We make small geared drives and supply them to sellers of radio-control parts. They want a low-profile servo for 1/10 scale cars and thin aircraft wings, which each will sell under its own label.

1. Volume: 50,000 a year.
2. At 6 V: 9 kg cm (0.88 N m) at stall, and an unloaded running speed of 60° in 0.11 s. It must hold 0.29 N m for as long as asked.
3. Horns can be as short as 10 mm, so the output must carry 88 N sideways near its tip.
4. Horns in use have a 25-tooth spline, 5.9 mm across, and an M3 centre screw.
5. It must tilt into a 41.5 x 20.5 mm chassis opening with its lead attached. The chassis has four fixings on 49 x 10 mm centres, which need 4.6 mm holes. There is 20 mm of depth below the mounting face.
6. Height from the underside to the output's tip: 34 mm at most. Mass: 55 g at most.
7. Supply: 4.8 to 6.0 V from the receiver, through a keyed plug with three contacts at 2.54 mm, plus in the middle, rated at 3 A. The lead must be at least 230 mm long.
8. Pulses of 900 to 2100 µs command 60° each way from centre.
9. The output must stop itself within 100° of centre, and the stops must bear stall. A jammed horn must not burn out the motor.
10. Free play at the horn: 2° at most.
11. Use is dry. Splash protection is not asked for.
12. The top needs a protected place for a label of at least 8 x 11 mm.
13. Our finest gear-cutting tool is module 0.3, and our saw can't cut a length shorter than half the section's width.

**Design reasoning**

The brief sets three load cases. At stall the output gives 0.88 N m, and a 10 mm horn turns that into 88 N sideways on the shaft. For long holding it gives 0.29 N m, which is a question of heat. The third case is the output driven against its own stops.

**A motor and a gear train in 34 mm**

I choose a brushed 6 V motor, 15 mm across and 13 long, with 20,000 rpm unloaded and 6.6 mN m at 2.5 A stall. With 0.25 ohm of bridge, shunt and lead in series it draws 2.26 A and gives just under 6 mN m; I count on 5.9. The speed asks for a ratio near 212: 20,000 / 212 is 94 rpm or 565°/s, and 3% drag leaves about 548°/s, so 60° takes 0.11 s. With a train efficiency estimated at 0.74, stall torque is 5.9 x 212 x 0.74, or about 0.92 N m. I size the structure for that.

The simple layout hangs the motor under a flat deck with all gears above it. The motor's face would then be at the deck's underside, 12 mm up, instead of at 15.6. Keeping the motor's can and the train as they are, everything above would rise by 3.6 mm and the output's tip would reach 34.4. So the deck has a hood, and the motor rises into it beside the thick output wheel. The hood's top is at 17.0 and the first wheel above it starts at 18.5. The tip ends at 30.8.

Three gear stages would need about 6:1 each. With nine-tooth pinions the last wheel would have 54 teeth, which at module 0.4 is 22 mm across, wider than the opening. At module 0.3 it fits, but flank pressure at stall rises from about 1,480 to 1,660 MPa on the same 4 mm face. I use four stages: 9:34, 9:32 and 9:32 at module 0.3, then 9:40 at module 0.4. The output wheel is 16.4 mm across.

Nine teeth would be undercut, so the pinions are shifted out by 0.45 module and the wheels in by as much, which keeps standard centres. Faces grow with torque: 1.0, 1.4, 2.2 and 4.0 mm. The train steps down from the motor's pinion to the output, with 0.6 mm between one wheel and the next, and the three intermediate gears float 0.15 mm each way.

The first stage is brass. The others are 16MnCr5, hobbed and case-hardened. At the last mesh, 122 N on a 4 mm face with flank radii of 0.62 and 2.74 mm gives the 1,480 MPa. In the three intermediate gears, the wheel is pressed onto the turned-down teeth of its pinion, so the teeth themselves carry the torque.

**Holding the output straight**

The shaft runs in two 6 x 10 x 3 ball bearings, one in the cover and one inside the output wheel, on a hollow spigot of the deck. Their middles are 9.3 mm apart. At 0.92 N m the horn pulls 92 N, 5.1 mm above the upper bearing. The lower one carries 92 x 5.1 / 9.3 + 122 x 8.8 / 9.3 = 166 N, with both forces in line, against 218 static. The upper one carries about 149 N at most.

A 25-tooth spline of 5.9 mm has a module below 0.24, finer than our hobs. The shaft is therefore metal injection moulded in 316 stainless steel, then turned at its bearing seat and tapped M3. The same mould forms a stop finger and a slot for the position sensor, so stops and sensor stay aligned however the shaft's hexagon enters the wheel.

The finger meets two lugs in the cover at 90° each way. Stall puts 0.92 / 0.0061 = 151 N on a lug.

The sensor is a potentiometer under the output, turned one to one through an acetal coupler. On the next gear up it would turn 4.44 times as far, 533° for 120° of travel, and its track has 220°.

**Getting the heat out**

For long holding, I allow the motor 0.8 A. That gives 2.1 mN m, or 0.33 N m at the output, and 0.8² x 2.4 = 1.5 W of heat in the winding. In an all-plastic case, a 1.25 mm nylon ring round the motor would add about 21 K by itself: 1.5 W x 1.25 mm / (0.3 W/m K x 300 mm²). I make the middle of the case an aluminium band, bored to 15.1 mm round most of the can over 7.4 mm of its length. In steel the band would weigh about 16 g instead of 5.5 and take the servo past 55 g.

The band is an extrusion, because its section holds the motor's ring and the screw channels in one profile. It is 9 mm high, but the saw's limit makes each blank 20.5 mm long, so more than half is milled away. I accept that waste.

Cover, deck and base are moulded in PA6-GF30, which suits the volume and forms seats, posts and lugs in one shot. All three are shaped for straight-pull moulds. The cover carries the ears, with their undersides 17.6 mm up, and a 0.3 mm recess for a 9.1 x 13 mm label.

**Wiring and assembly**

The circuit board lies beside the motor and under the potentiometer, pinched between band and base. The potentiometer's pins pass straight through it. These, the two motor wires and the lead are all soldered on its underside, which is open until the base goes on. The lead leaves through a rubber grommet that is flush with the end of the case, so that the servo can tilt into the chassis. No cable crosses a moving joint.

The deck is built up first: bush, lower bearing, motor, potentiometer, coupler and pins. Then come the output and gears 3, 2 and 1, in that order, because each wheel overlaps the one before. Gear 2 drops past the motor's pinion with 0.3 mm to spare. The cover comes straight down, and two tapered dowels of the deck enter it before any gear pin does. Band, board and base follow from below, and four 2 x 20 screws close the stack. For service the same screws free the cover, and the gears can be reached without unsoldering.

**Against the brief**

- Volume: the moulded, extruded and hobbed pieces suit 50,000 a year. Not costed.
- Stall torque: 0.92 N m calculated against 0.88. The margin is about 5% and rests on the estimated efficiency. To be tested.
- Speed: 60° in 0.11 s calculated. To be tested.
- Holding 0.29 N m: the current allows 0.33. The temperature is to be tested.
- Side load: the bearings meet it, with 166 N on the worse one against 218 static. Their moulded seats and the shaft's pressed hexagon are to be tested.
- Horn: met, 25 teeth, 5.9 mm, M3.
- Chassis: met. The case is 41.0 x 20.0 with a flush grommet, for an opening of 41.5 x 20.5, the 4.6 mm holes are on 49 x 10, and it goes 17.6 mm deep of the 20 there are. Tilted in lead first, its end can be √(41.5² - 41.0²) = 6.4 mm down before the other end must follow. The lead's top is 3.7 mm up, which leaves 2.7 mm for the chassis plate.
- Height: met, 30.8 mm of 34. Mass: met, 48 g of 55.
- Supply: the plug and the lead meet the brief, with three keyed contacts at 2.54 mm, plus in the middle, rated at 3 A, and 265 mm against 230. Running from 4.8 to 6.0 V isn't shown until the board's parts are chosen. The motor's current is to be cut off at 2.7 A, under the plug's 3 A; to be tested with the firmware.
- Command: the circuit is planned for it, but the board's parts aren't drawn and the firmware is still to be written. To be tested.
- Stops: at 90°, inside the 100°. I estimate 97 MPa in a lug's root at stall, against 110 for conditioned nylon. To be tested. There is no buffer, so a runaway into the stop at full speed is the weakest point of the design. The rotor then carries about 0.11 J, which takes 0.7 mm to absorb at 151 N, more than a lug can give. This stays open: the stops need a buffer before release.
- Jammed horn: after 2 s above 1.5 A the controller is to drop to 0.8 A. A jam that draws between 0.8 and 1.5 A isn't caught by this rule, so the firmware needs a limit there too. To be tested.
- Free play: estimated at 1.3°, most of it from the gears' play on their pins. To be tested.
- Dry use: met. There are no seals, and the steel gears rely on oil and grease against rust.
- Label: met, 9.1 x 13 mm against 8 x 11, sunk in its recess.
- Tooling: met. No hobbed tooth is finer than module 0.3, and the band's blank is as long as the saw needs.

design.py (build123d, millimetres) builds the pieces and their assembly, and ends with product, the parts list, where each made piece names the folder of its shop programs. Its other words: bodies: what moves as one, the first standing still; joins: how the copies of a body hold; joints: a tree, each at 0 in the pose drawn; stops: copies that meet at the end of a range; couples: gears, screws, belts and cables; cables: drawn only; order: each copy with the way it comes from, and how far; show: about six seconds of the product at work; yearly: how many are made in a year; spec: the ratings, loads, sizes and flows of such a product; drives: what moves each axis; tools: tool points with their payload. Part 1 of 2:

FILE: design.py
"""Low-profile digital servo, 9 kg cm at 6 V: a brushed motor, four spur stages, and a potentiometer on the output."""

from functools import cache
from math import acos, atan2, cos, degrees, hypot, pi, radians, sin, sqrt, tan

from build123d import *


# Case
CASE_L, CASE_W, CASE_H, CASE_R = 41.0, 20.0, 26.4, 1.5
BASE_H, BAND_H = 3.0, 9.0
BAND_TOP = BASE_H + BAND_H
SHELL_L, SHELL_W, SHELL_R = 40.7, 19.8, 1.4  # cover and base, where they meet the band
DRAFT, CORE_DRAFT = 0.8, 0.6
LEAD_IN, EDGE_BREAK = 0.3, 0.15
SCREW_X, SCREW_Y, SCREW_D, SCREW_L = 18.0, 7.7, 2.0, 20.0
SCREW_HEAD_D, SCREW_HEAD_H, SCREW_CLEAR, SCREW_PILOT = 3.6, 1.1, 2.3, 1.7
CORNERS = [(sx * SCREW_X, sy * SCREW_Y) for sx in (-1, 1) for sy in (-1, 1)]

# Fits, on the diameter
RUNNING, CLOSE, SLIP = 0.05, 0.02, 0.01  # play: pilots; pins in the cover; pin in bush, bearing rings on steel seats, and teeth in a serration
JOURNAL = RUNNING  # each gear on its pin, before it is hardened and its wheel is pressed on
PRESS, STUB_PRESS, PIN_PRESS, PINION_PRESS = 0.03, 0.015, 0.01, 0.005  # tight: bushes and hexagon; wheel on pinion; pins in the deck; the thin brass pinion on the motor
NYLON_PRESS = 0.06  # bearing rings on moulded seats, which stay tight over the mouldings' scatter

# The gates of deck and coupler lie sunk, so that what is left of them touches nothing
GATE_SINK, DECK_GATE_X, DECK_GATE_W = 0.4, 0.5, 3.0

# Gear cover, outside
ROOF_Z, ROOF_EDGE_R = 26.3, 0.6
NOSE_X, NOSE_SLOPE, NOSE_R = -4.6, 6.2, 30.0  # the roof falls toward the motor's end
TAIL_X, TAIL_SLOPE, TAIL_R = 9.8, 10.0, 45.0  # and toward the lead's end
PLATFORM_X, PLATFORM_L, PLATFORM_W, PLATFORM_R, PLATFORM_DRAFT = -11.6, 11.9, 16.4, 1.1, 14.0
RECESS_L, RECESS_W, RECESS_R, RECESS_DEPTH = 9.7, 13.7, 0.5, 0.3
LABEL_L, LABEL_W, LABEL_R, LABEL_T = 9.1, 13.0, 1.1, 0.1
BOSS_D, BOSS_TOP, EDGE_R = 3.1, 27.2, 0.2
COLLAR_D, COLLAR_Z, COLLAR_DRAFT, COLLAR_BLEND = 11.6, 27.05, 18.0, 0.8
STEP_D, STEP_Z, SHAFT_HOLE = 10.4, 27.4, 6.3
EAR_SPAN, EAR_W, EAR_Z, EAR_T, EAR_R, EAR_TIP_R, EAR_ROOT_R = 54.4, 17.9, 17.6, 2.2, 0.8, 0.4, 0.5
MOUNT_L, MOUNT_W, MOUNT_D, MOUNT_SLOT = 49.0, 10.0, 4.6, 3.6  # standard servo mount, 49 x 10
RIB_TIP, RIB_ROOT_W, RIB_TIP_W, RIB_H, RIB_R = 24.7, 2.0, 1.3, 0.7, 0.5
APRON_L, APRON_DRAFT = 40.8, 3.0  # the wall under each ear, which the core forms

# Gear cover, inside
WALL, END_WALL, ROOF_T = 1.0, 0.9, 1.2
ROOM_L, ROOM_W, ROOM_R = SHELL_L - 2 * END_WALL, SHELL_W - 2 * WALL, 1.0
INSIDE_R, NOSE_RELIEF = 0.3, 2.0  # the ceiling starts to fall later than the roof, to clear wheel 1
CEILING = ROOF_Z - ROOF_T
POST_R, POST_CLEAR_D, POST_CLEAR_TOP, POST_PILOT_TOP = 2.0, 2.15, 16.0, 23.3
SEAT_BOSS_D, PIN_BOSS_D, BUSH_BOSS_D = 12.2, 3.2, 4.4
RELIEF_D, RELIEF_H = 8.6, 0.25  # over each bearing's inner ring
LUG_IN, LUG_OUT, LUG_L, LUG_FOOT_L, LUG_TOE_L = 5.1, 7.7, 2.8, 4.4, 2.0  # the lugs stand outside the upper bearing's way in
LUG_CORE = ((-1.1, 7.6), (-1.1, 8.75), (-3.1, 8.75), (-2.7, 7.6))  # x from the lug's face, and y; it lies beyond the finger's tip, which bears on solid plastic
LUG_WEB_L = 4.5  # over the finger's path, a web ties each lug's face to the bearing's boss
SOCKET_D, SOCKET_WEB, SOCKET_GAP, SOCKET_LAND, SOCKET_CORE_TOP = 3.8, 0.7, 0.3, 3.4, 24.8  # for the deck's two dowels

# Band, inside
BAND_WALL, REBATE_WALL, REBATE_H, REBATE_R = 1.5, 1.0, 1.6, 1.7
LAND, LAND_R = 1.75, 1.2  # the rebate stays so far from each case screw, which clamps the base on solid metal
RING_T, RING_STOCK, CHANNEL_R, CHANNEL_SLIT, DIE_R = 1.3, 0.15, 2.5, 1.6, 0.4

# Base
BASE_DRAFT, BASE_EDGE, NOTCH, NOTCH_H = 2.0, 0.3, 4.5, 1.2
FLOOR_T, LIP_T, LIP_H, LIP_PLAY = 1.0, 0.9, 1.4, 0.1

# Deck
DECK_T, DECK_PLAY, RIB_T = 1.4, 0.12, 0.9
DECK_LIP_X, DECK_LIP_L, DECK_LIP_H, DECK_LIP_PLAY = 5.5, 18.0, 1.4, 0.15
DECK_TOP = BAND_TOP + DECK_T
PIN_FOOT_D, SHOULDER_D, SPIGOT_L, SPIGOT_BORE, POT_PLAY = 3.6, 7.2, 2.8, 3.2, 0.15

# Motor
MOTOR_X, MOTOR_D, MOTOR_L, MOTOR_FACE, MOTOR_PLAY = -10.7, 15.0, 13.0, 15.6, 0.1
MOTOR_BOSS_D, MOTOR_BOSS_H, MOTOR_SHAFT, MOTOR_SHAFT_L, MOTOR_FLAT = 5.0, 1.0, 1.5, 9.0, 0.15
MOTOR_HOLES, MOTOR_SCREW, MOTOR_THREAD_L = 9.0, 1.6, 2.6
ARMATURE_D, ARMATURE_L, ARMATURE_DROP = 10.0, 7.0, 3.4
TAG_X, TAG_Y, TAG_H = 4.5, 3.6, 1.0
HOOD_TOP = MOTOR_FACE + DECK_T

# Two dowels of the deck locate the cover; their tapered noses enter it before any gear pin does
DOWELS = (((2.0, -6.2), DECK_TOP), ((-15.5, 0.0), HOOD_TOP))  # place, and the height of the foot
DOWEL_D, DOWEL_LAND, DOWEL_NOSE_D, DOWEL_L = 2.0, 2.2, 1.3, 5.6
DOWEL_PLAY, DOWEL_CRUSH = 0.2, 0.03  # three ribs in each socket take up the play, and give by so much

# Gear train. Each stage: module, the pinion's teeth, the wheel's teeth; 212:1 in all
STAGES = {1: (0.3, 9, 34), 2: (0.3, 9, 32), 3: (0.3, 9, 32), 4: (0.4, 9, 40)}
PRESSURE_ANGLE, SHIFT, TIP_CUT = 20.0, 0.45, 0.15  # pinions are shifted out and wheels in; the pinions' tips are turned down to a land of 0.47 module
BACKLASH = {1: 0.06, 2: 0.06, 3: 0.04, 4: 0.03}  # the wheels take it; with the journals it leaves 1.3 degrees of play at the horn
CENTRES = {stage: m * (small + large) / 2 for stage, (m, small, large) in STAGES.items()}
RATIOS = {stage: large / small for stage, (m, small, large) in STAGES.items()}
WHEEL_T = {1: 1.0, 2: 1.4, 3: 2.2, 4: 4.0}
PASSING, END_FLOAT, OVERHANG = 0.6, 0.15, 0.25  # between a wheel and the next; at each end of a gear; of a pinion below its mate
WHEEL_Z = {4: DECK_TOP + 0.5}  # undersides
for gear in (3, 2, 1):
    WHEEL_Z[gear] = WHEEL_Z[gear + 1] + WHEEL_T[gear + 1] + PASSING
PINION_Z = {gear: WHEEL_Z[gear + 1] - OVERHANG for gear in (1, 2, 3)}
STUB_D = {1: 2.8, 2: 2.8, 3: 3.8}  # each pinion's teeth are turned down to this, and its wheel is pressed onto them
MOTOR_PINION_L, MOTOR_PINION_T, MOTOR_HUB_D = 3.0, 1.6, 2.2
BUSH_D, BUSH_L = 2.8, 2.0
LOWER_BUSH_Z = PINION_Z[3] - END_FLOAT - BUSH_L
UPPER_BUSH_Z = WHEEL_Z[2] + WHEEL_T[2] + PASSING
PIN_D, PIN_L, PIN_Z = {1: 1.2, 2: 1.2, 3: 1.5}, {1: 8.0, 2: 10.0, 3: 14.0}, {1: 17.5, 2: 16.2, 3: LOWER_BUSH_Z}
PIN_SPARE = 0.2  # over each pin, so that none holds the cover off

# Axes: gears 3 and 2 turn under the two bosses of the roof
OUTPUT_X, GEAR_3_Y, GEAR_2_Y, TRAVEL = 10.9, 2.7, 3.5, 90
OUTPUT, MOTOR = (OUTPUT_X, 0.0), (MOTOR_X, 0.0)
AXIS = {4: OUTPUT, 3: (OUTPUT_X - sqrt(CENTRES[4] ** 2 - GEAR_3_Y ** 2), GEAR_3_Y), 0: MOTOR}
AXIS[2] = (AXIS[3][0] - sqrt(CENTRES[3] ** 2 - (GEAR_2_Y - GEAR_3_Y) ** 2), GEAR_2_Y)
REACH = hypot(AXIS[2][0] - MOTOR_X, GEAR_2_Y)  # wheel 2 passes the motor's pinion by 0.3, tip to tip
SWING = atan2(GEAR_2_Y, AXIS[2][0] - MOTOR_X) - acos((REACH ** 2 + CENTRES[1] ** 2 - CENTRES[2] ** 2) / (2 * REACH * CENTRES[1]))
AXIS[1] = (MOTOR_X + CENTRES[1] * cos(SWING), CENTRES[1] * sin(SWING))

# Output: 25T servo spline, 5.9 across, with an M3 thread for the horn
SPLINE_D, SPLINE_TEETH, SPLINE_TOP, SPLINE_CHAMFER = 5.9, 25, 30.8, 0.4
SPLINE_ROOT_D, SPLINE_LAND, SPLINE_Z = 5.25, 0.18, 26.6  # finer than the shop's hobs, so the shaft is metal injection moulded
HORN_THREAD, HORN_PITCH, HORN_THREAD_L, HORN_DRILL_L = 3.0, 0.5, 5.0, 6.5  # depths
UPPER_BEARING = LOWER_BEARING = (6.0, 10.0, 3.0)  # MR106ZZ: bore, outside, width; 218 N static, against 160 at stall on a 10 mm horn
UPPER_BEARING_Z, OUTPUT_FLOAT, SHAFT_Z, SHAFT_HEX = 23.2, 0.2, 18.9, 5.5
SHAFT_COLLAR_D, SHAFT_COLLAR_T = 7.2, 0.6  # under the upper bearing, so that a horn can't pull the shaft out
SHAFT_FLANGE_D, STOP_R, STOP_W, STOP_T = 8.0, 7.6, 4.0, 1.3  # the stop finger is part of the shaft, and so in line with the coupler's slot
HUB_D, COUPLER_ROOM = 8.8, 6.4
HUB_TOP = UPPER_BEARING_Z - OUTPUT_FLOAT - SHAFT_COLLAR_T - STOP_T
SHAFT_SHOULDER = HUB_TOP - SHAFT_Z
COUPLER_D, COUPLER_T, COUPLER_GAP, TONGUE_W, TONGUE_L, TONGUE_H = 5.8, 1.6, 0.2, 1.8, 4.5, 1.6
COUPLER_Z = SHAFT_Z - COUPLER_GAP - COUPLER_T
CRUSH, CRUSH_R, CRUSH_PITCH, TAB_TRAVEL = 0.05, 0.3, 2.0, 0.2  # ribs that take up the coupler's play

# Potentiometer
POT_W, POT_H, POT_BUSH_D, POT_BUSH_H, POT_SHAFT, POT_TAB, POT_TAB_L = 9.6, 4.5, 4.0, 2.0, 3.0, 1.4, 1.4
POT_LUG_Y, POT_LUG_DROP, POT_LUG_T, POT_SCREW, POT_SCREW_L, POT_BOSS_D = -6.6, 2.7, 1.0, 1.7, 5.0, 3.4
POT_PIN_Y, POT_PIN_PITCH, POT_PIN_L, POT_PIN_HOLE = 3.8, 2.5, 4.3, 1.1  # its three pins go straight through the board

# Board
BOARD_T, BOARD_X0, BOARD_X1, BOARD_TAB_X, BOARD_W, BOARD_NECK_W, BOARD_R = 0.8, -1.5, 17.6, 15.2, 17.7, 11.6, 0.6
BOARD_TOP, BOARD_PLAY = BASE_H + REBATE_H, 0.15
BOARD_Z = BOARD_TOP - BOARD_T
LEAD_PAD_X, LEAD_PAD_PITCH, MOTOR_PAD_X = 15.6, 2.1, 0.1  # all on the underside, which lies open until the base goes on

# Lead, grommet and plug
WIRE_D, MOTOR_WIRE_D = 1.3, 0.9
LEAD_Z = BASE_H  # the lead leaves at the seam and its grommet lies flush, so that the case tilts into a 41.5 x 20.5 opening
NECK_W, GROMMET_H, FLARE, FLANGE, FLANGE_T = 6.4, 2 * REBATE_H, 0.5, 0.8, 1.5
GRIP = 0.2  # the grommet squeezes the lead by so much
PLUG_L, PLUG_W, PLUG_T, PLUG_PITCH = 14.0, 7.9, 2.7, 2.54  # JR servo plug
PLUG_KEY, CONTACT_Z, CONTACT_W, CONTACT_L, CRIMP_L = 0.7, 1.25, 0.9, 6.0, 3.0


def polar(r, angle):
    return (r * cos(angle), r * sin(angle))


def heading(a, b):
    """Degrees from axis a toward axis b."""
    return degrees(atan2(AXIS[b][1] - AXIS[a][1], AXIS[b][0] - AXIS[a][0]))


def pinion_form(stage):
    """Module, teeth, shift, backlash, pressure angle, and how far the tips are cut down, in modules."""
    return (STAGES[stage][0], STAGES[stage][1], SHIFT, 0.0, PRESSURE_ANGLE, TIP_CUT)


def wheel_form(stage):
    return (STAGES[stage][0], STAGES[stage][2], -SHIFT, BACKLASH[stage], PRESSURE_ANGLE, 0.0)


def tip_d(form):
    return form[0] * (form[1] + 2 + 2 * form[2] - 2 * form[5])


def root_d(form):
    return form[0] * (form[1] - 2.5 + 2 * form[2])


def base_d(form):
    return form[0] * form[1] * cos(radians(form[4]))


def half_tooth(form, r):
    """Half the angle that an involute tooth takes at radius r."""
    module, teeth, shift, backlash, angle, _ = form
    a = radians(angle)
    roll = acos(min(1.0, module * teeth * cos(a) / 2 / r))
    return (pi / 2 + 2 * shift * tan(a) - backlash / module) / teeth + (tan(a) - a) - (tan(roll) - roll)


def gear_outline(form, z):
    """Involute teeth at height z, the first on +X."""
    module, teeth, _, _, angle, _ = form
    root, tip = root_d(form) / 2, tip_d(form) / 2
    foot = max(root, module * teeth * cos(radians(angle)) / 2)
    flank = (foot, 0.6 * foot + 0.4 * tip, tip)
    with BuildSketch(Plane.XY.offset(z)) as outline:
        with BuildLine():
            for k in range(teeth):
                at, pitch, gap = 2 * pi * k / teeth, 2 * pi / teeth, half_tooth(form, foot)
                for side in (-1, 1):
                    ThreePointArc(*[polar(r, at + side * half_tooth(form, r)) for r in flank])
                    if foot > root:
                        Line(polar(root, at + side * gap), polar(foot, at + side * gap))
                ThreePointArc(*[polar(tip, at + side * half_tooth(form, tip)) for side in (-1, 0, 1)])
                ThreePointArc(*[polar(root, at + turn) for turn in (gap, pitch / 2, pitch - gap)])
        make_face()
    return outline.sketch


def serration(form, stub_d):
    """The broached hole for a pinion's turned-down teeth: it grips their tips, follows their flanks, and stays clear of their root fillets."""
    inner, outer, pitch = base_d(form) / 2, (stub_d - STUB_PRESS) / 2, 2 * pi / form[1]
    flank = [(r, half_tooth(form, r) + SLIP / 2 / r) for r in (inner, (inner + outer) / 2, outer)]
    foot, head = flank[0][1], flank[-1][1]
    with BuildSketch() as hole:
        with BuildLine():
            for k in range(form[1]):
                for side in (-1, 1):
                    ThreePointArc(*[polar(r, k * pitch + side * half) for r, half in flank])
                ThreePointArc(*[polar(outer, k * pitch + turn) for turn in (-head, 0, head)])
                ThreePointArc(*[polar(inner, k * pitch + turn) for turn in (foot, pitch / 2, pitch - foot)])
        make_face()
    return hole.sketch


def turned(points):
    """A half section, as (radius, z), to revolve about Z."""
    with BuildSketch(Plane.XZ) as half:
        Polygon(*points, align=None)
    return half.sketch


def disc(d, z, *places):
    with BuildSketch(Plane.XY.offset(z)) as discs:
        with Locations(*places or [(0, 0)]):
            Circle(d / 2)
    return discs.sketch


def flatted(d, z):
    """The section of the motor's shaft where its pinion sits."""
    with BuildSketch(Plane.XY.offset(z)) as section:
        Circle(d / 2)
        with Locations((d / 2 - MOTOR_FLAT, 0)):
            Rectangle(d, d, align=(Align.MIN, Align.CENTER), mode=Mode.SUBTRACT)
    return section.sketch


def grommet_plan(z, at=0.0, beyond=0.0):
    """Flange, neck and flare, seen from above, with the band's outer face at x = at; the flare can run on beyond that face."""
    neck = NECK_W / 2
    half = [(-REBATE_WALL - FLANGE_T, neck + FLANGE), (-REBATE_WALL, neck + FLANGE), (-REBATE_WALL, neck), (-FLARE, neck), (beyond, neck + FLARE + beyond)]
    with BuildSketch(Plane.XY.offset(z)) as plan:
        Polygon(*[(at + x, -y) for x, y in half], *[(at + x, y) for x, y in half[::-1]], align=None)
    return plan.sketch


def mouth(at, d, z, way=1, size=LEAD_IN):
    """The cone that breaks a hole's edge at height z; the hole runs up from there, or down if way is -1."""
    radii = (d / 2 + size, d / 2)[::way]
    return Solid.make_cone(*radii, size, Plane((*at, min(z, z + way * size))))


def roof_profile(below, nose_x=NOSE_X):
    """The cover's side view, up to so far below the roof."""
    end, top = CASE_L / 2 + 1, ROOF_Z - below
    with BuildSketch(Plane.XZ) as profile:
        Polygon((-end, 0), (end, 0), (end, top - (end - TAIL_X) * tan(radians(TAIL_SLOPE))), (TAIL_X, top),
                (nose_x, top), (-end, top - (end + nose_x) * tan(radians(NOSE_SLOPE))), align=None)
        nose, tail = profile.vertices().group_by(Axis.Y)[-1].sort_by(Axis.X)
        fillet(nose, NOSE_R)
        fillet(tail, TAIL_R)
    return profile.sketch


def roof_edges(builder):
    """The edges round a roof."""
    return [e for e in builder.edges() if e.bounding_box().min.Z > EAR_Z and (abs(e.center().Y) > 1 or abs(e.center().X) > SCREW_X)]


def apron_profile():
    """The wall under an ear, seen along X."""
    spread = (EAR_Z - BAND_TOP) * tan(radians(APRON_DRAFT))
    with BuildSketch(Plane.YZ) as profile:
        Polygon((-EAR_W / 2 - spread, BAND_TOP), (EAR_W / 2 + spread, BAND_TOP), (EAR_W / 2, EAR_Z), (-EAR_W / 2, EAR_Z), align=None)
    return profile.sketch


def gear_room():
    """The hollow of the cover, less the posts, bosses and lugs that hang in it."""
    high = CEILING - BAND_TOP
    with BuildPart() as room:
        with BuildSketch(Plane.XY.offset(BAND_TOP)):
            RectangleRounded(ROOM_L, ROOM_W, ROOM_R)
        extrude(amount=high + 1, taper=CORE_DRAFT)
        extrude(roof_profile(ROOF_T, NOSE_X - NOSE_RELIEF), amount=CASE_W, both=True, mode=Mode.INTERSECT)
        fillet(roof_edges(room), INSIDE_R)
        with BuildSketch(Plane.XY.offset(BAND_TOP)):  # lead-in for the deck
            RectangleRounded(ROOM_L + 2 * EDGE_R, ROOM_W + 2 * EDGE_R, ROOM_R + EDGE_R)
        extrude(amount=2 * LEAD_IN, taper=30)
        with BuildSketch(Plane.XY.offset(CEILING - 2)):  # under the label's platform
            with Locations((PLATFORM_X + 1, 0)):
                RectangleRounded(PLATFORM_L - 2 * WALL + 3, PLATFORM_W - 2 * WALL + 0.6, ROOM_R)
        extrude(amount=2, taper=CORE_DRAFT)
        # posts for the case screws; they clamp the deck
        root_r = POST_R + high * tan(radians(DRAFT))
        with BuildSketch(Plane.XY.offset(DECK_TOP + high)):
            with GridLocations(2 * (SCREW_X + POST_R), 2 * (SCREW_Y + POST_R), 2, 2):
                RectangleRounded(2 * (root_r + POST_R), 2 * (root_r + POST_R), root_r)
        extrude(amount=-high, taper=DRAFT, mode=Mode.SUBTRACT)
        # bosses round the upper bearing, the bush and the pins
        top_of_gears, boss_z = WHEEL_Z[1] + WHEEL_T[1], UPPER_BEARING_Z - LEAD_IN
        extrude(disc(SEAT_BOSS_D, boss_z, OUTPUT), amount=3, taper=-CORE_DRAFT, mode=Mode.SUBTRACT)
        extrude(disc(PIN_BOSS_D, top_of_gears + END_FLOAT, AXIS[1]), amount=1.2, mode=Mode.SUBTRACT)
        # half of each of these goes on down past the wheel before, and holds its own gear down
        for gear, d, whole in ((2, PIN_BOSS_D, top_of_gears + PASSING), (3, BUSH_BOSS_D, UPPER_BUSH_Z)):
            extrude(disc(d, whole, AXIS[gear]), amount=CEILING + 0.5 - whole, mode=Mode.SUBTRACT)
            thrust = WHEEL_Z[gear] + WHEEL_T[gear] + END_FLOAT
            with BuildSketch(Plane.XY.offset(CEILING + 0.5)):
                with Locations(Location(AXIS[gear], heading(gear - 1, gear))):
                    Circle(d / 2 + 0.3)
                    Rectangle(d, 2 * d, align=(Align.MIN, Align.CENTER), mode=Mode.INTERSECT)
            extrude(amount=thrust - CEILING - 0.5, taper=CORE_DRAFT, mode=Mode.SUBTRACT)
        # sockets for the deck's dowels; a web ties the long one to the side wall
        for (x, y), foot in DOWELS:
            with BuildSketch(Plane.XY.offset(foot + SOCKET_GAP)):
                with Locations((x, y)):
                    Circle(SOCKET_D / 2)
                    if y:
                        Rectangle(SOCKET_WEB, SOCKET_D, align=(Align.CENTER, Align.MAX))
            extrude(amount=CEILING - foot, taper=-CORE_DRAFT, mode=Mode.SUBTRACT)
        # two cored lugs, which the stop finger meets; each spreads along the side wall
        face, wall, underside = OUTPUT_X - STOP_W / 2 - 0.02, ROOM_W / 2 + 0.5, HUB_TOP
        corners = ((face, LUG_IN), (face, LUG_OUT), (face + LUG_TOE_L, wall), (face - LUG_FOOT_L, wall), (face - LUG_L, LUG_IN))
        for side in (-1, 1):
            with BuildSketch(Plane.XY.offset(underside)):
                Polygon(*[(x, side * y) for x, y in corners][::side], align=None)
            extrude(amount=CEILING + 0.5 - underside, taper=-CORE_DRAFT, mode=Mode.SUBTRACT)
            with BuildSketch(Plane.XY.offset(boss_z)):
                Polygon(*[(x, side * y) for x, y in ((face, LUG_IN), (face + LUG_WEB_L, LUG_IN), (face, LUG_OUT))][::side], align=None)
            extrude(amount=CEILING + 0.5 - boss_z, taper=-CORE_DRAFT, mode=Mode.SUBTRACT)
            with BuildPart() as core:
                with BuildSketch(Plane.XY.offset(underside)) as plan:
                    Polygon(*[(face + x, side * y) for x, y in LUG_CORE][::side], align=None)
                    fillet(plan.vertices(), INSIDE_R)
                extrude(amount=CEILING - underside - INSIDE_R)
                draft(core.faces().filter_by(Axis.Z, reverse=True), Plane.XY.offset(underside), DRAFT)
        fillet([e for e in room.edges().filter_by(Axis.Y) if hypot(e.center().X - face, e.center().Z - boss_z) < 0.1], INSIDE_R)
    return room.part


@cache
def make_gear_cover():
    ear_top = EAR_Z + EAR_T
    with BuildPart() as cover:
        with BuildSketch(Plane.XY.offset(BAND_TOP)):
            RectangleRounded(SHELL_L, SHELL_W, SHELL_R)
        extrude(amount=CASE_H - BAND_TOP, taper=DRAFT)
        extrude(roof_profile(0), amount=CASE_W, both=True, mode=Mode.INTERSECT)
        fillet(roof_edges(cover), ROOF_EDGE_R)
        # stepped collar, blended into the roof
        extrude(disc(COLLAR_D, COLLAR_Z, OUTPUT), amount=-3, taper=-COLLAR_DRAFT)
        fillet([e for e in cover.edges(Select.LAST) if e.bounding_box().max.Z < ROOF_Z + 0.01
                and all(abs(hypot((e @ t).X - OUTPUT_X, (e @ t).Y) - COLLAR_D / 2) < 1 for t in (0, 0.5, 1))], COLLAR_BLEND)
        fillet(cover.edges().group_by(Axis.Z)[-1], EDGE_R)
        extrude(disc(STEP_D, COLLAR_Z, OUTPUT), amount=STEP_Z - COLLAR_Z, taper=COLLAR_DRAFT)
        fillet(cover.edges().group_by(Axis.Z)[-1], EDGE_BREAK)
        # platform and recess for the label
        with BuildPart() as platform:
            with BuildSketch(Plane.XY.offset(CASE_H)):
                with Locations((PLATFORM_X, 0)):
                    RectangleRounded(PLATFORM_L, PLATFORM_W, PLATFORM_R)
            extrude(amount=-2, taper=-PLATFORM_DRAFT)
            fillet(platform.edges().group_by(Axis.Z)[-1], EDGE_R)
        with BuildSketch(Plane.XY.offset(CASE_H - RECESS_DEPTH)):
            with Locations((PLATFORM_X, 0)):
                RectangleRounded(RECESS_L, RECESS_W, RECESS_R)
        extrude(amount=1, mode=Mode.SUBTRACT)
        # bosses over the gear pins
        extrude(disc(BOSS_D, BOSS_TOP - 1.5, AXIS[2], AXIS[3]), amount=1.5, taper=DRAFT)
        fillet([e for e in cover.edges() if abs(e.center().Z - BOSS_TOP) < 0.01 and e.center().X < OUTPUT_X - COLLAR_D / 2], EDGE_BREAK)
        # ears with open holes, root fillets and ribs
        with BuildPart() as ears:
            with BuildSketch(Plane.XY.offset(EAR_Z)) as plan:
                RectangleRounded(EAR_SPAN, EAR_W, EAR_R)
                with GridLocations(MOUNT_L, MOUNT_W, 2, 2):
                    Circle(MOUNT_D / 2, mode=Mode.SUBTRACT)
                with GridLocations(EAR_SPAN, MOUNT_W, 2, 2):
                    Rectangle(MOUNT_D, MOUNT_SLOT, mode=Mode.SUBTRACT)
                fillet([v for v in plan.vertices() if abs(abs(abs(v.Y) - MOUNT_W / 2) - MOUNT_SLOT / 2) < 0.01], EAR_TIP_R)
            extrude(amount=EAR_T)
            draft(ears.faces().filter_by(Axis.Z, reverse=True), Plane.XY.offset(EAR_Z), DRAFT)
            fillet(ears.edges().group_by(Axis.Z)[-1], EDGE_R)
        root = SHELL_L / 2 - (ear_top - BAND_TOP) * tan(radians(DRAFT))
        with BuildSketch(Plane.XZ):
            with Locations((0, ear_top)):
                Rectangle(2 * (root + EAR_ROOT_R), 2 * EAR_ROOT_R)
            with Locations((-root - EAR_ROOT_R, ear_top + EAR_ROOT_R), (root + EAR_ROOT_R, ear_top + EAR_ROOT_R)):
                Circle(EAR_ROOT_R, mode=Mode.SUBTRACT)
        extrude(amount=SHELL_W / 2 - SHELL_R - 0.1, both=True)
        with BuildPart() as ribs:
            with BuildSketch(Plane.XY.offset(ear_top)) as plan:
                half = [(-RIB_TIP, RIB_TIP_W / 2), (-root + WALL / 2, RIB_ROOT_W / 2), (root - WALL / 2, RIB_ROOT_W / 2), (RIB_TIP, RIB_TIP_W / 2)]
                Polygon(*[(x, -y) for x, y in half], *half[::-1], align=None)
                fillet([v for v in plan.vertices() if abs(v.X) > root], RIB_R)
            extrude(amount=RIB_H)
            fillet(ribs.edges().group_by(Axis.Z)[-1], EDGE_R)
        with BuildPart():
            with BuildSketch(Plane.XY.offset(BAND_TOP)):
                RectangleRounded(APRON_L, SHELL_W, SHELL_R)
            extrude(amount=EAR_Z - BAND_TOP, taper=-CORE_DRAFT)
            extrude(apron_profile(), amount=CASE_L, both=True, mode=Mode.INTERSECT)
        # inside
        add(gear_room(), mode=Mode.SUBTRACT)
        seat_top = UPPER_BEARING_Z + UPPER_BEARING[2]
        extrude(disc(UPPER_BEARING[1] - NYLON_PRESS, seat_top, OUTPUT), amount=-UPPER_BEARING[2] - LEAD_IN, mode=Mode.SUBTRACT)
        add(mouth(OUTPUT, UPPER_BEARING[1] - NYLON_PRESS, UPPER_BEARING_Z - LEAD_IN), mode=Mode.SUBTRACT)
        extrude(disc(RELIEF_D, seat_top, OUTPUT), amount=RELIEF_H, mode=Mode.SUBTRACT)
        extrude(disc(SHAFT_HOLE, seat_top, OUTPUT), amount=2, mode=Mode.SUBTRACT)
        extrude(disc(BUSH_D - PRESS, UPPER_BUSH_Z, AXIS[3]), amount=BUSH_L, mode=Mode.SUBTRACT)
        extrude(disc(BUSH_D - PRESS + 2 * LEAD_IN, UPPER_BUSH_Z, AXIS[3]), amount=-3, taper=-CORE_DRAFT, mode=Mode.SUBTRACT)
        add(mouth(AXIS[3], BUSH_D - PRESS, UPPER_BUSH_Z), mode=Mode.SUBTRACT)
        for gear, play in ((1, CLOSE), (2, CLOSE), (3, 2 * PIN_SPARE)):
            extrude(disc(PIN_D[gear] + play, PIN_Z[gear] + PIN_L[gear] + PIN_SPARE, AXIS[gear]), amount=-4, mode=Mode.SUBTRACT)
        for gear, z in ((1, WHEEL_Z[1] + WHEEL_T[1] + END_FLOAT), (2, WHEEL_Z[2] + WHEEL_T[2] + END_FLOAT)):
            add(mouth(AXIS[gear], PIN_D[gear] + CLOSE, z), mode=Mode.SUBTRACT)
        with BuildPart(mode=Mode.SUBTRACT):  # pin 2 meets the other half of its boss higher up
            add(mouth(AXIS[2], PIN_D[2] + CLOSE, WHEEL_Z[1] + WHEEL_T[1] + PASSING))
            with Locations(Location((*AXIS[2], CEILING), (0, 0, heading(1, 2)))):
                Box(PIN_BOSS_D, PIN_BOSS_D, PIN_BOSS_D, align=(Align.MIN, Align.CENTER, Align.CENTER), mode=Mode.SUBTRACT)
        for at, foot in DOWELS:
            with BuildSketch(Plane.XY.offset(foot)):
                with Locations(at):
                    Circle((DOWEL_D + DOWEL_PLAY) / 2)
                    with PolarLocations(DOWEL_D / 2 - DOWEL_CRUSH + CRUSH_R, 3, 90):
                        Circle(CRUSH_R, mode=Mode.SUBTRACT)
            extrude(amount=SOCKET_LAND, mode=Mode.SUBTRACT)
            extrude(disc(DOWEL_D - DOWEL_PLAY, foot + SOCKET_LAND, at), amount=SOCKET_CORE_TOP - foot - SOCKET_LAND, taper=CORE_DRAFT, mode=Mode.SUBTRACT)
            add(mouth(at, DOWEL_D - DOWEL_PLAY, foot + SOCKET_GAP, size=LEAD_IN + DOWEL_PLAY), mode=Mode.SUBTRACT)
        extrude(disc(POST_CLEAR_D, DECK_TOP, *CORNERS), amount=POST_CLEAR_TOP - DECK_TOP, taper=CORE_DRAFT, mode=Mode.SUBTRACT)
        extrude(disc(SCREW_PILOT, POST_CLEAR_TOP, *CORNERS), amount=POST_PILOT_TOP - POST_CLEAR_TOP, mode=Mode.SUBTRACT)
    return cover.part


def make_label():
    with BuildPart() as label:
        with BuildSketch():
            RectangleRounded(LABEL_L, LABEL_W, LABEL_R)
        extrude(amount=LABEL_T)
    return label.part


def band_section():
    """The extrusion: a box with a ring for the motor, open toward the end wall, and an open channel for each case screw."""
    inner_l, inner_w = CASE_L - 2 * BAND_WALL, CASE_W - 2 * BAND_WALL
    with BuildSketch() as section:
        RectangleRounded(CASE_L, CASE_W, CASE_R)
        with Locations(MOTOR):
            Rectangle(inner_l / 2 - MOTOR_X, inner_w, align=(Align.MIN, Align.CENTER), mode=Mode.SUBTRACT)
            Circle(MOTOR_D / 2 + RING_T)
            Circle(MOTOR_D / 2 - RING_STOCK, mode=Mode.SUBTRACT)
        with Locations((-SCREW_X, 0)):
            SlotCenterToCenter(2 * SCREW_Y, SCREW_CLEAR, rotation=90, mode=Mode.SUBTRACT)
        for side in (-1, 1):
            with Locations(Location((SCREW_X, side * SCREW_Y), side * 45)):
                Circle(CHANNEL_R)
                Rectangle(2 * CHANNEL_R, CHANNEL_SLIT, align=(Align.MAX, Align.CENTER), mode=Mode.SUBTRACT)
                Circle(SCREW_CLEAR / 2, mode=Mode.SUBTRACT)
        RectangleRounded(CASE_L, CASE_W, CASE_R, mode=Mode.INTERSECT)
        fillet([v for wire in section.face().inner_wires() for v in wire.vertices()], DIE_R)
    return section.sketch


def rebate_outline(z, inset=0.0):
    """The band's rebate, a cross that leaves the four corners standing."""
    land_x, land_y = SCREW_X - LAND - inset, SCREW_Y - LAND - inset
    with BuildSketch(Plane.XY.offset(z)) as outline:
        Rectangle(2 * land_x, CASE_W - 2 * (REBATE_WALL + inset))
        Rectangle(CASE_L - 2 * (REBATE_WALL + inset), 2 * land_y)
        fillet([v for v in outline.vertices() if abs(v.X) > land_x + 1 or abs(v.Y) > land_y + 1], REBATE_R - inset)
        fillet([v for v in outline.vertices() if hypot(abs(v.X) - land_x, abs(v.Y) - land_y) < 0.01], LAND_R + inset)
    return outline.sketch


@cache
def make_band():
    with BuildPart() as band:
        extrude(band_section(), amount=BAND_H)
        extrude(disc(MOTOR_D + MOTOR_PLAY, 0, MOTOR), amount=BAND_H, mode=Mode.SUBTRACT)  # bored to take the motor's heat
        extrude(rebate_outline(0), amount=REBATE_H, mode=Mode.SUBTRACT)  # for the board and the base's lip
        extrude(grommet_plan(0, CASE_L / 2), amount=GROMMET_H / 2, mode=Mode.SUBTRACT)  # notch for the grommet
        add(mouth(MOTOR, MOTOR_D + MOTOR_PLAY, BAND_H, -1), mode=Mode.SUBTRACT)
    return band.part


@cache
def make_base():
    with BuildPart() as base:
        with BuildSketch(Plane.XY.offset(BASE_H)):
            RectangleRounded(SHELL_L, SHELL_W, SHELL_R)
        extrude(amount=-BASE_H, taper=BASE_DRAFT)
        chamfer(base.edges().group_by(Axis.Z)[0], BASE_EDGE)
        with BuildSketch():  # notches for the screw heads
            with GridLocations(SHELL_L, SHELL_W, 2, 2):
                RectangleRounded(2 * NOTCH, 2 * NOTCH, SCREW_HEAD_D / 2)
        extrude(amount=NOTCH_H, taper=BASE_DRAFT, mode=Mode.SUBTRACT)
        # lip in the band's rebate, lower where the board lies on it
        extrude(rebate_outline(BASE_H, LIP_PLAY), amount=LIP_H)
        with Locations((BOARD_X0 - BOARD_PLAY, 0, BOARD_Z)):
            Box(CASE_L, CASE_W, LIP_H, align=(Align.MIN, Align.CENTER, Align.MIN), mode=Mode.SUBTRACT)
        with Locations((CASE_L / 2, 0, BASE_H)):
            Box(6, NECK_W + 2 * FLANGE + 0.4, 2, align=(Align.CENTER, Align.CENTER, Align.MIN), mode=Mode.SUBTRACT)
        # hollow, with a shelf round each notch
        shelf, inside = NOTCH_H + FLOOR_T, REBATE_WALL + LIP_PLAY + LIP_T
        extrude(rebate_outline(shelf, LIP_PLAY + LIP_T), amount=BASE_H, mode=Mode.SUBTRACT)
        with BuildSketch(Plane.XY.offset(shelf)) as floor:
            Rectangle(CASE_L - 2 * inside, CASE_W - 2 * inside)
            with GridLocations(SHELL_L, SHELL_W, 2, 2):
                RectangleRounded(2 * (NOTCH + FLOOR_T), 2 * (NOTCH + FLOOR_T), SCREW_HEAD_D / 2 + FLOOR_T, mode=Mode.SUBTRACT)
            fillet([v for v in floor.vertices() if min(CASE_L / 2 - abs(v.X), CASE_W / 2 - abs(v.Y)) < inside + 0.01], REBATE_R - LIP_PLAY - LIP_T)
        extrude(amount=FLOOR_T - shelf, mode=Mode.SUBTRACT)
        fillet([e for e in base.edges() if abs(e.center().Z - FLOOR_T) < 0.01 and e.bounding_box().size.Z < 0.01], INSIDE_R)
        extrude(grommet_plan(LEAD_Z, CASE_L / 2), amount=-GROMMET_H / 2, mode=Mode.SUBTRACT)  # notch for the grommet
        extrude(disc(SCREW_CLEAR, 0, *CORNERS), amount=BASE_H, mode=Mode.SUBTRACT)
    return base.part


@cache
def make_deck():
    pot_screw = (OUTPUT_X, POT_LUG_Y)
    with BuildPart() as deck:
        with BuildSketch(Plane.XY.offset(BAND_TOP)):
            Rectangle(ROOM_L - 2 * DECK_PLAY, ROOM_W - 2 * DECK_PLAY)
        extrude(amount=DECK_T, taper=CORE_DRAFT)
        chamfer(deck.edges().group_by(Axis.Z)[-1], LEAD_IN)
        for x, y in CORNERS:  # the case screws pass its corners
            with BuildSketch(Plane.XY.offset(BAND_TOP)):
                with Locations((x + SCREW_CLEAR / 2 * x / abs(x), y + SCREW_CLEAR / 2 * y / abs(y))):
                    RectangleRounded(2 * SCREW_CLEAR, 2 * SCREW_CLEAR, SCREW_CLEAR / 2)
            extrude(amount=DECK_T, taper=-CORE_DRAFT, mode=Mode.SUBTRACT)
        with BuildSketch(Plane.XY.offset(BAND_TOP)):  # pocket for the gate
            with Locations((DECK_GATE_X, ROOM_W / 2 - DECK_PLAY)):
                RectangleRounded(DECK_GATE_W + 1, 2 * GATE_SINK, INSIDE_R)
        extrude(amount=DECK_T, taper=-CORE_DRAFT, mode=Mode.SUBTRACT)
        # hood over the motor, with the bosses for gears 1 and 2
        hood_r, hood_h = MOTOR_D / 2 + MOTOR_PLAY + RIB_T, HOOD_TOP - BAND_TOP
        with Locations((*MOTOR, BAND_TOP)):
            Cone(hood_r, hood_r - hood_h * tan(radians(CORE_DRAFT)), hood_h, align=(Align.CENTER, Align.CENTER, Align.MIN))
        chamfer(deck.edges().group_by(Axis.Z)[-1], LEAD_IN)
        for gear in (1, 2):
            extrude(disc(PIN_FOOT_D, DECK_TOP, AXIS[gear]), amount=PINION_Z[gear] - END_FLOAT - DECK_TOP, taper=DRAFT)
        # dowels for the cover
        for at, foot in DOWELS:
            extrude(disc(DOWEL_D, foot, at), amount=DOWEL_LAND)
            with Locations((*at, foot + DOWEL_LAND)):
                Cone(DOWEL_D / 2, DOWEL_NOSE_D / 2, DOWEL_L - DOWEL_LAND, align=(Align.CENTER, Align.CENTER, Align.MIN))
        # boss for the bush, and spigot for the lower bearing
        extrude(disc(BUSH_BOSS_D, DECK_TOP, AXIS[3]), amount=LOWER_BUSH_Z + BUSH_L - DECK_TOP)
        extrude(disc(BUSH_BOSS_D, BAND_TOP, AXIS[3]), amount=-DECK_LIP_H, taper=DRAFT)
        extrude(disc(SHOULDER_D, DECK_TOP, OUTPUT), amount=WHEEL_Z[4] - DECK_TOP)
        fillet(deck.edges(Select.LAST).filter_by(GeomType.CIRCLE).group_by(Axis.Z)[0], INSIDE_R)
        extrude(disc(LOWER_BEARING[0] + NYLON_PRESS, WHEEL_Z[4], OUTPUT), amount=SPIGOT_L)
        chamfer(deck.edges(Select.LAST).group_by(Axis.Z)[-1], LEAD_IN)
        # underside: lips in the band, ribs that stay the bush and the spigot, pocket and screw boss for the potentiometer
        inner_l, inner_w = CASE_L - 2 * (BAND_WALL + DECK_LIP_PLAY), CASE_W - 2 * (BAND_WALL + DECK_LIP_PLAY)
        with BuildSketch(Plane.XY.offset(BAND_TOP)):
            with Locations((DECK_LIP_X, (inner_w - RIB_T) / 2), (DECK_LIP_X, (RIB_T - inner_w) / 2)):
                Rectangle(DECK_LIP_L, RIB_T)
            with Locations(((inner_l - RIB_T) / 2, 0)):
                Rectangle(RIB_T, POT_W)
            with Locations((AXIS[3][0], 0)):
                Rectangle(RIB_T, inner_w)
            with Locations(AXIS[3]):
                Rectangle(OUTPUT_X - AXIS[3][0], RIB_T, align=(Align.MIN, Align.CENTER))
            with Locations(OUTPUT):
                Rectangle(RIB_T, inner_w)
                Rectangle(inner_l / 2 - OUTPUT_X, RIB_T, align=(Align.MIN, Align.CENTER))
                RectangleRounded(POT_W + POT_PLAY + 2 * RIB_T, POT_W + POT_PLAY + 2 * RIB_T, RIB_T)
                Rectangle(POT_W + POT_PLAY, POT_W + POT_PLAY, mode=Mode.SUBTRACT)
        extrude(amount=-DECK_LIP_H)
        extrude(disc(POT_BOSS_D, BAND_TOP, pot_screw), amount=-POT_LUG_DROP, taper=DRAFT)
        # holes
        extrude(disc(MOTOR_D + 2 * MOTOR_PLAY, BAND_TOP, MOTOR), amount=MOTOR_FACE - BAND_TOP, taper=CORE_DRAFT, mode=Mode.SUBTRACT)
        extrude(disc(MOTOR_BOSS_D + RUNNING, MOTOR_FACE, MOTOR), amount=DECK_T, mode=Mode.SUBTRACT)
        add(mouth(MOTOR, MOTOR_BOSS_D + RUNNING, MOTOR_FACE), mode=Mode.SUBTRACT)
        extrude(disc(MOTOR_SCREW + 0.2, MOTOR_FACE, (MOTOR_X, -MOTOR_HOLES / 2), (MOTOR_X, MOTOR_HOLES / 2)), amount=DECK_T, mode=Mode.SUBTRACT)
        for gear in (1, 2):
            extrude(disc(PIN_D[gear] - PIN_PRESS, PIN_Z[gear], AXIS[gear]), amount=6, mode=Mode.SUBTRACT)
            add(mouth(AXIS[gear], PIN_D[gear] - PIN_PRESS, PINION_Z[gear] - END_FLOAT, -1), mode=Mode.SUBTRACT)
        extrude(disc(BUSH_D - PRESS, LOWER_BUSH_Z, AXIS[3]), amount=BUSH_L, mode=Mode.SUBTRACT)
        add(mouth(AXIS[3], BUSH_D - PRESS, LOWER_BUSH_Z + BUSH_L, -1), mode=Mode.SUBTRACT)
        extrude(disc(SPIGOT_BORE, BAND_TOP, OUTPUT), amount=6, mode=Mode.SUBTRACT)
        extrude(disc(POT_BUSH_D + POT_PLAY, BAND_TOP, OUTPUT), amount=POT_BUSH_H + POT_PLAY, mode=Mode.SUBTRACT)
        add(mouth(OUTPUT, POT_BUSH_D + POT_PLAY, BAND_TOP), mode=Mode.SUBTRACT)
        extrude(disc(0.85 * POT_SCREW, BAND_TOP - POT_LUG_DROP, pot_screw), amount=POT_LUG_DROP + DECK_T, mode=Mode.SUBTRACT)
    return deck.part


def pinion_blank(gear):
    """Half section of a compound gear's pinion: teeth from z = 0, then the stub for its wheel."""
    tip, stub, bore = tip_d(pinion_form(gear + 1)) / 2, STUB_D[gear] / 2, (PIN_D[gear] + JOURNAL) / 2
    shoulder = WHEEL_Z[gear] - PINION_Z[gear]
    top = shoulder + WHEEL_T[gear]
    return [(bore, 0), (tip, 0), (tip, shoulder), (stub, shoulder), (stub, top - EDGE_BREAK), (stub - EDGE_BREAK, top), (bore, top)]


def pinion(gear):
    with BuildPart() as part:
        revolve(turned(pinion_blank(gear)), Axis.Z)
        extrude(gear_outline(pinion_form(gear + 1), 0), amount=10, mode=Mode.INTERSECT)
    return part.part


def wheel(gear):
    with BuildPart() as part:
        extrude(gear_outline(wheel_form(gear), 0), amount=WHEEL_T[gear])
        extrude(serration(pinion_form(gear + 1), STUB_D[gear]), amount=WHEEL_T[gear], mode=Mode.SUBTRACT)
    return part.part


def make_pinion_1():
    return pinion(1)


def make_pinion_2():
    return pinion(2)


def make_pinion_3():
    return pinion(3)


def make_wheel_1():
    return wheel(1)


def make_wheel_2():
    return wheel(2)


def make_wheel_3():
    return wheel(3)


def make_motor_pinion():
    """The flat in its bore drives it, and it stops on the step where the shaft's flat ends."""
    with BuildPart() as part:
        extrude(disc(MOTOR_HUB_D, 0), amount=MOTOR_PINION_L - MOTOR_PINION_T)
        extrude(gear_outline(pinion_form(1), MOTOR_PINION_L - MOTOR_PINION_T), amount=MOTOR_PINION_T)
        extrude(flatted(MOTOR_SHAFT - PINION_PRESS, 0), amount=MOTOR_PINION_L, mode=Mode.SUBTRACT)
    return part.part


def output_wheel_recess(stock=0.0):
    """From below: lead-in, seat for the lower bearing, relief over its inner ring, and room for the coupler."""
    seat, width, floor = (LOWER_BEARING[1] + SLIP) / 2 - stock, LOWER_BEARING[2], SHAFT_Z - WHEEL_Z[4]
    return [(seat + LEAD_IN, 0), (seat, LEAD_IN), (seat, width), (RELIEF_D / 2, width), (RELIEF_D / 2, width + RELIEF_H),
            (COUPLER_ROOM / 2, width + RELIEF_H), (COUPLER_ROOM / 2, floor)]


def make_output_wheel():
    top, tip, recess = HUB_TOP - WHEEL_Z[4], tip_d(wheel_form(4)) / 2, output_wheel_recess()
    with BuildPart() as part:
        revolve(turned([(tip, 0), (tip, WHEEL_T[4]), (HUB_D / 2, WHEEL_T[4]), (HUB_D / 2, top), (0, top), (0, recess[-1][1]), *recess[::-1]]), Axis.Z)
        extrude(gear_outline(wheel_form(4), 0), amount=top, mode=Mode.INTERSECT)
        with BuildSketch():
            RegularPolygon((SHAFT_HEX - PRESS) / 2, 6, major_radius=False)
        extrude(amount=top, mode=Mode.SUBTRACT)
    return part.part


def spline_corners():
    pitch, tip, root = 2 * pi / SPLINE_TEETH, SPLINE_LAND / SPLINE_D, SPLINE_LAND / SPLINE_ROOT_D
    return [polar(d / 2, k * pitch + turn) for k in range(SPLINE_TEETH)
            for d, turn in ((SPLINE_ROOT_D, root - pitch / 2), (SPLINE_D, -tip), (SPLINE_D, tip), (SPLINE_ROOT_D, pitch / 2 - root))]


def output_shaft(stock, thread_d):
    """From below: hexagon for the wheel, flange with the stop finger, collar, seat for the upper bearing, spline."""
    top, core, seat_top = SPLINE_TOP - SHAFT_Z, (HORN_THREAD - HORN_PITCH) / 2, SPLINE_Z - SHAFT_Z
    with BuildPart() as shaft:
        with BuildSketch():
            RegularPolygon(SHAFT_HEX / 2, 6, major_radius=False)
        extrude(amount=SHAFT_SHOULDER)
        with BuildSketch(Plane.XY.offset(SHAFT_SHOULDER)) as flange:
            Rectangle(STOP_R, STOP_W, align=(Align.MIN, Align.CENTER))
            Circle(STOP_R, mode=Mode.INTERSECT)
            Circle(SHAFT_FLANGE_D / 2)
            fillet([v for v in flange.vertices() if abs(abs(v.Y) - STOP_W / 2) < 0.01], INSIDE_R)
        extrude(amount=STOP_T)
        extrude(disc(SHAFT_COLLAR_D, SHAFT_SHOULDER + STOP_T), amount=SHAFT_COLLAR_T)
        extrude(disc(UPPER_BEARING[0] - SLIP + 2 * stock, SHAFT_SHOULDER), amount=seat_top - SHAFT_SHOULDER)
        with BuildSketch(Plane.XY.offset(seat_top)):
            Polygon(*spline_corners(), align=None)
        extrude(amount=top - seat_top)
        # lead-ins at both ends, and the hole for the horn's screw
        revolve(turned([(SPLINE_D / 2 - SPLINE_CHAMFER, top), (SPLINE_D / 2 + 1, top - SPLINE_CHAMFER - 1), (SPLINE_D / 2 + 1, top)]), Axis.Z, mode=Mode.SUBTRACT)
        revolve(turned([(SHAFT_HEX / 2 - 0.1, 0), (SHAFT_HEX / 2 + 0.9, 0), (SHAFT_HEX / 2 + 0.9, 1)]), Axis.Z, mode=Mode.SUBTRACT)
        extrude(disc(2 * core, top), amount=-HORN_DRILL_L, mode=Mode.SUBTRACT)
        extrude(disc(thread_d, top), amount=-HORN_THREAD_L, mode=Mode.SUBTRACT)
        add(mouth((0, 0), 2 * core, top, -1, SPLINE_CHAMFER), mode=Mode.SUBTRACT)
        with BuildSketch(Plane.YZ):  # slot for the coupler, with a lead-in
            half = [(TONGUE_W / 2 + LEAD_IN, 0), (TONGUE_W / 2, LEAD_IN), (TONGUE_W / 2, TONGUE_H)]
            Polygon(*half, *[(-y, z) for y, z in half[::-1]], align=None)
        extrude(amount=SHAFT_HEX, both=True, mode=Mode.SUBTRACT)
    return shaft.part


def make_output_shaft():
    return output_shaft(0, HORN_THREAD)


def make_coupler():
    with BuildPart() as coupler:
        with BuildSketch():  # with a flat for the gate
            Circle(COUPLER_D / 2)
            with Locations((COUPLER_D / 2 - GATE_SINK, 0)):
                Rectangle(COUPLER_D, COUPLER_D, align=(Align.MIN, Align.CENTER), mode=Mode.SUBTRACT)
        extrude(amount=COUPLER_T, taper=BASE_DRAFT)
        with BuildSketch(Plane.XY.offset(COUPLER_T)):
            RectangleRounded(TONGUE_L, TONGUE_W - 2 * CRUSH, 2 * LEAD_IN)
        extrude(amount=TONGUE_H)
        chamfer(coupler.edges().group_by(Axis.Z)[-1], LEAD_IN)
        with BuildSketch(Plane.XY.offset(COUPLER_T)):
            with GridLocations(CRUSH_PITCH, TONGUE_W + 2 * (CRUSH - CRUSH_R), 2, 2):
                Circle(CRUSH_R)
        extrude(amount=TONGUE_H - LEAD_IN)
        with BuildSketch():
            Rectangle(POT_TAB + 2 * CRUSH, POT_SHAFT + 2 * TAB_TRAVEL)
            with GridLocations(POT_TAB + 2 * (CRUSH_R - CRUSH), CRUSH_PITCH, 2, 2):
                Circle(CRUSH_R, mode=Mode.SUBTRACT)
        extrude(amount=COUPLER_T, mode=Mode.SUBTRACT)
        with BuildSketch():  # lead-in for the potentiometer's tab
            Rectangle(POT_TAB + 2 * LEAD_IN, POT_SHAFT + 2 * LEAD_IN)
        extrude(amount=LEAD_IN + 2 * CRUSH, taper=45, mode=Mode.SUBTRACT)
    return coupler.part


def bush_section():
    """Its seat is knurled, and drawn plain"""
    bore, outside = (PIN_D[3] + SLIP) / 2, BUSH_D / 2
    return [(bore, 0), (outside - EDGE_BREAK, 0), (outside, LEAD_IN), (outside, BUSH_L), (bore + LEAD_IN, BUSH_L), (bore, BUSH_L - LEAD_IN)]


def make_bush():
    with BuildPart() as bush:
        revolve(turned(bush_section()), Axis.Z)
    return bush.part

def make_grommet():
    """x = 0 is the band's outer face, and z = 0 the middle of the lead."""
    with BuildPart() as grommet:
        extrude(grommet_plan(0), amount=GROMMET_H / 2, both=True)
        with BuildSketch(Plane.YZ):
            SlotOverall(3 * WIRE_D, WIRE_D - GRIP)
        extrude(amount=-REBATE_WALL - FLANGE_T, mode=Mode.SUBTRACT)
    return grommet.part


def board_outline():
    """Tabs at both sides lie between band and base; the neck passes between two case screws."""
    half = [(BOARD_X0, BOARD_W / 2), (BOARD_TAB_X, BOARD_W / 2), (BOARD_TAB_X, BOARD_NECK_W / 2), (BOARD_X1, BOARD_NECK_W / 2)]
    with BuildSketch() as outline:
        Polygon(*[(x, -y) for x, y in half], *half[::-1], align=None)
        fillet(outline.vertices(), BOARD_R)
    return outline.sketch


def make_control_board():
    with BuildPart() as board:
        extrude(board_outline(), amount=BOARD_T)
        extrude(disc(POT_PIN_HOLE, 0, *[(OUTPUT_X + k * POT_PIN_PITCH, POT_PIN_Y) for k in (-1, 0, 1)]), amount=BOARD_T, mode=Mode.SUBTRACT)
    return board.part


# Bought parts


def make_motor_can():
    """z = 0 is the mounting face."""
    with BuildPart() as can:
        extrude(disc(MOTOR_D, 0), amount=-MOTOR_L)
        fillet(can.edges().filter_by(GeomType.CIRCLE), 0.5)
        extrude(disc(MOTOR_BOSS_D, 0), amount=MOTOR_BOSS_H)
        extrude(disc(MOTOR_BOSS_D - 1, -MOTOR_L), amount=-0.8)
        with BuildSketch(Plane.XY.offset(-MOTOR_L)):  # solder tags
            with Locations((TAG_X, -TAG_Y), (TAG_X, TAG_Y)):
                Rectangle(0.4, 1.6)
        extrude(amount=-TAG_H)
        extrude(disc(ARMATURE_D + 0.5, -ARMATURE_DROP + 0.3), amount=-ARMATURE_L - 0.6, mode=Mode.SUBTRACT)
        extrude(disc(MOTOR_SHAFT + RUNNING, MOTOR_BOSS_H), amount=-MOTOR_L - MOTOR_BOSS_H, mode=Mode.SUBTRACT)
        extrude(disc(MOTOR_SCREW, 0, (0, -MOTOR_HOLES / 2), (0, MOTOR_HOLES / 2)), amount=-MOTOR_THREAD_L, mode=Mode.SUBTRACT)
    return can.part


def make_motor_rotor():
    with BuildPart() as rotor:
        extrude(disc(MOTOR_SHAFT, MOTOR_SHAFT_L), amount=-MOTOR_SHAFT_L - MOTOR_L + RUNNING)
        chamfer(rotor.edges().filter_by(GeomType.CIRCLE), EDGE_BREAK)
        with Locations((MOTOR_SHAFT / 2 - MOTOR_FLAT, 0, MOTOR_SHAFT_L)):
            Box(MOTOR_SHAFT, MOTOR_SHAFT, MOTOR_PINION_L, align=(Align.MIN, Align.CENTER, Align.MAX), mode=Mode.SUBTRACT)
        extrude(disc(ARMATURE_D, -ARMATURE_DROP), amount=-ARMATURE_L)
    return rotor.part


def make_potentiometer():
    """z = 0 is the face that lies against the deck."""
    with BuildPart() as body:
        with BuildSketch():
            RectangleRounded(POT_W, POT_W, 0.8)
        extrude(amount=-POT_H)
        extrude(disc(POT_BUSH_D, 0), amount=POT_BUSH_H)
        with BuildSketch(Plane.XY.offset(-POT_LUG_DROP)):
            SlotCenterPoint((0, POT_LUG_Y / 2), (0, POT_LUG_Y), POT_BOSS_D)
            with Locations((0, POT_LUG_Y)):
                Circle(POT_SCREW / 2 + 0.1, mode=Mode.SUBTRACT)
        extrude(amount=-POT_LUG_T)
        with Locations(*[(k * POT_PIN_PITCH, POT_PIN_Y, -POT_H) for k in (-1, 0, 1)]):  # solder pins
            Box(0.8, 0.3, POT_PIN_L, align=(Align.CENTER, Align.CENTER, Align.MAX))
        extrude(disc(POT_SHAFT + RUNNING, POT_BUSH_H), amount=-POT_BUSH_H - POT_H + 1, mode=Mode.SUBTRACT)
    return body.part


def make_potentiometer_shaft():
    step = COUPLER_Z - BAND_TOP
    with BuildPart() as shaft:
        extrude(disc(POT_SHAFT, step + POT_TAB_L), amount=-step - POT_TAB_L - POT_H + 1 + RUNNING)
        with Locations(*[(side * (POT_TAB + POT_SHAFT) / 2, 0, step) for side in (-1, 1)]):
            Box(POT_SHAFT, POT_SHAFT, POT_SHAFT, align=(Align.CENTER, Align.CENTER, Align.MIN), mode=Mode.SUBTRACT)
        chamfer(shaft.edges().group_by(Axis.Z)[-1], 0.2)
    return shaft.part


def inner_ring(bore, outside, width):
    with BuildPart() as ring:
        extrude(disc(0.7 * bore + 0.3 * outside, 0), amount=width)
        extrude(disc(bore, 0), amount=width, mode=Mode.SUBTRACT)
        chamfer(ring.edges().filter_by(GeomType.CIRCLE).sort_by(SortBy.RADIUS)[:2], 0.1)
    return ring.part


def outer_ring(bore, outside, width):
    """With its two shields."""
    r, land, shield = outside / 2, (0.3 * bore + 0.7 * outside) / 2, (0.7 * bore + 0.3 * outside + RUNNING) / 2
    with BuildPart() as ring:
        revolve(turned([(land, 0), (r - 0.1, 0), (r, 0.1), (r, width - 0.1), (r - 0.1, width), (land, width),
                        (land, width - 0.2), (shield, width - 0.2), (shield, 0.2), (land, 0.2)]), Axis.Z)
    return ring.part


def make_upper_bearing_inner():
    return inner_ring(*UPPER_BEARING)


def make_upper_bearing_outer():
    return outer_ring(*UPPER_BEARING)


def make_lower_bearing_inner():
    return inner_ring(*LOWER_BEARING)


def make_lower_bearing_outer():
    return outer_ring(*LOWER_BEARING)


def dowel(d, length):
    with BuildPart() as pin:
        extrude(disc(d, 0), amount=length)
        chamfer(pin.edges().filter_by(GeomType.CIRCLE), d / 10)
    return pin.part


def make_gear_pin_1():
    return dowel(PIN_D[1], PIN_L[1])


def make_gear_pin_2():
    return dowel(PIN_D[2], PIN_L[2])


def make_gear_pin_3():
    return dowel(PIN_D[3], PIN_L[3])


def pan_screw(d, length, head_d, head_h, point):
    with BuildPart() as screw:
        extrude(disc(head_d, 0), amount=head_h)
        fillet(screw.edges().group_by(Axis.Z)[-1], head_h / 2)
        revolve(turned([(0, 0), (0, -length), (max(d / 2 - point / 2, 0.15), -length), (d / 2, point - length), (d / 2, 0)]), Axis.Z)
        with BuildSketch(Plane.XY.offset(head_h)):  # cross recess
            Rectangle(0.55 * head_d, 0.4)
            Rectangle(0.4, 0.55 * head_d)
        extrude(amount=-0.7 * head_h, mode=Mode.SUBTRACT)
    return screw.part


def make_case_screw():
    return pan_screw(SCREW_D, SCREW_L, SCREW_HEAD_D, SCREW_HEAD_H, 0.6)


def make_motor_screw():
    return pan_screw(MOTOR_SCREW, 3, 3.2, 1.3, 0.2)


def make_potentiometer_screw():
    return pan_screw(POT_SCREW, POT_SCREW_L, 3.2, 1.4, 1.4)


def make_plug():
    """The lead enters at x = 0; two bevels key it in the receiver."""
    with BuildPart() as plug:
        Box(PLUG_L, PLUG_W, PLUG_T, align=(Align.MIN, Align.CENTER, Align.MIN))
        chamfer(plug.edges().filter_by(Axis.X).group_by(Axis.Z)[-1], PLUG_KEY)
        for x, size, depth in ((0, WIRE_D + 0.4, CRIMP_L), (PLUG_L, CONTACT_W, -CONTACT_L)):
            with BuildSketch(Plane.YZ.offset(x)):
                with Locations(*[(k * PLUG_PITCH, CONTACT_Z) for k in (-1, 0, 1)]):
                    Rectangle(size, size)
            extrude(amount=depth, mode=Mode.SUBTRACT)
    return plug.part


# Each axis is turned so that its teeth mesh with those of the next
TURN = {4: 0.0}
for stage in (4, 3, 2, 1):
    toward = heading(stage, stage - 1)
    TURN[stage - 1] = toward + 180 + (toward - TURN[stage]) * RATIOS[stage] + 180 / STAGES[stage][1]


def on_axis(axis, z):
    return Location((*AXIS[axis], z), (0, 0, TURN[axis]))


def upside_down(at, z):
    return Location((*at, z), (180, 0, 0))


LEAD_RUN = [((CASE_L / 2 - REBATE_WALL - FLANGE_T, 0, LEAD_Z), (1, 0, 0), 0), ((CASE_L / 2 + 1, 0, LEAD_Z), (1, 0, 0), 0),
            ((32.7, 2.5, 5.3), (1, 0.1, 0.05), 24), ((40.3, 2.1, 4.4), (1, -0.1, -0.15), 42),
            ((46.8, -0.2, 3.3), (0.8, -0.6, -0.15), 36), ((50.2, -8.1, 2.0), (0.15, -1, -0.15), 35)]
COIL_X, COIL_Y, COIL_R, COIL_PITCH, COIL_TURNS = 72.0, -20.0, 21.0, 4.8, 2
PLUG_AT, PLUG_TURN = (COIL_X - 2, COIL_Y - 8, 0), 40
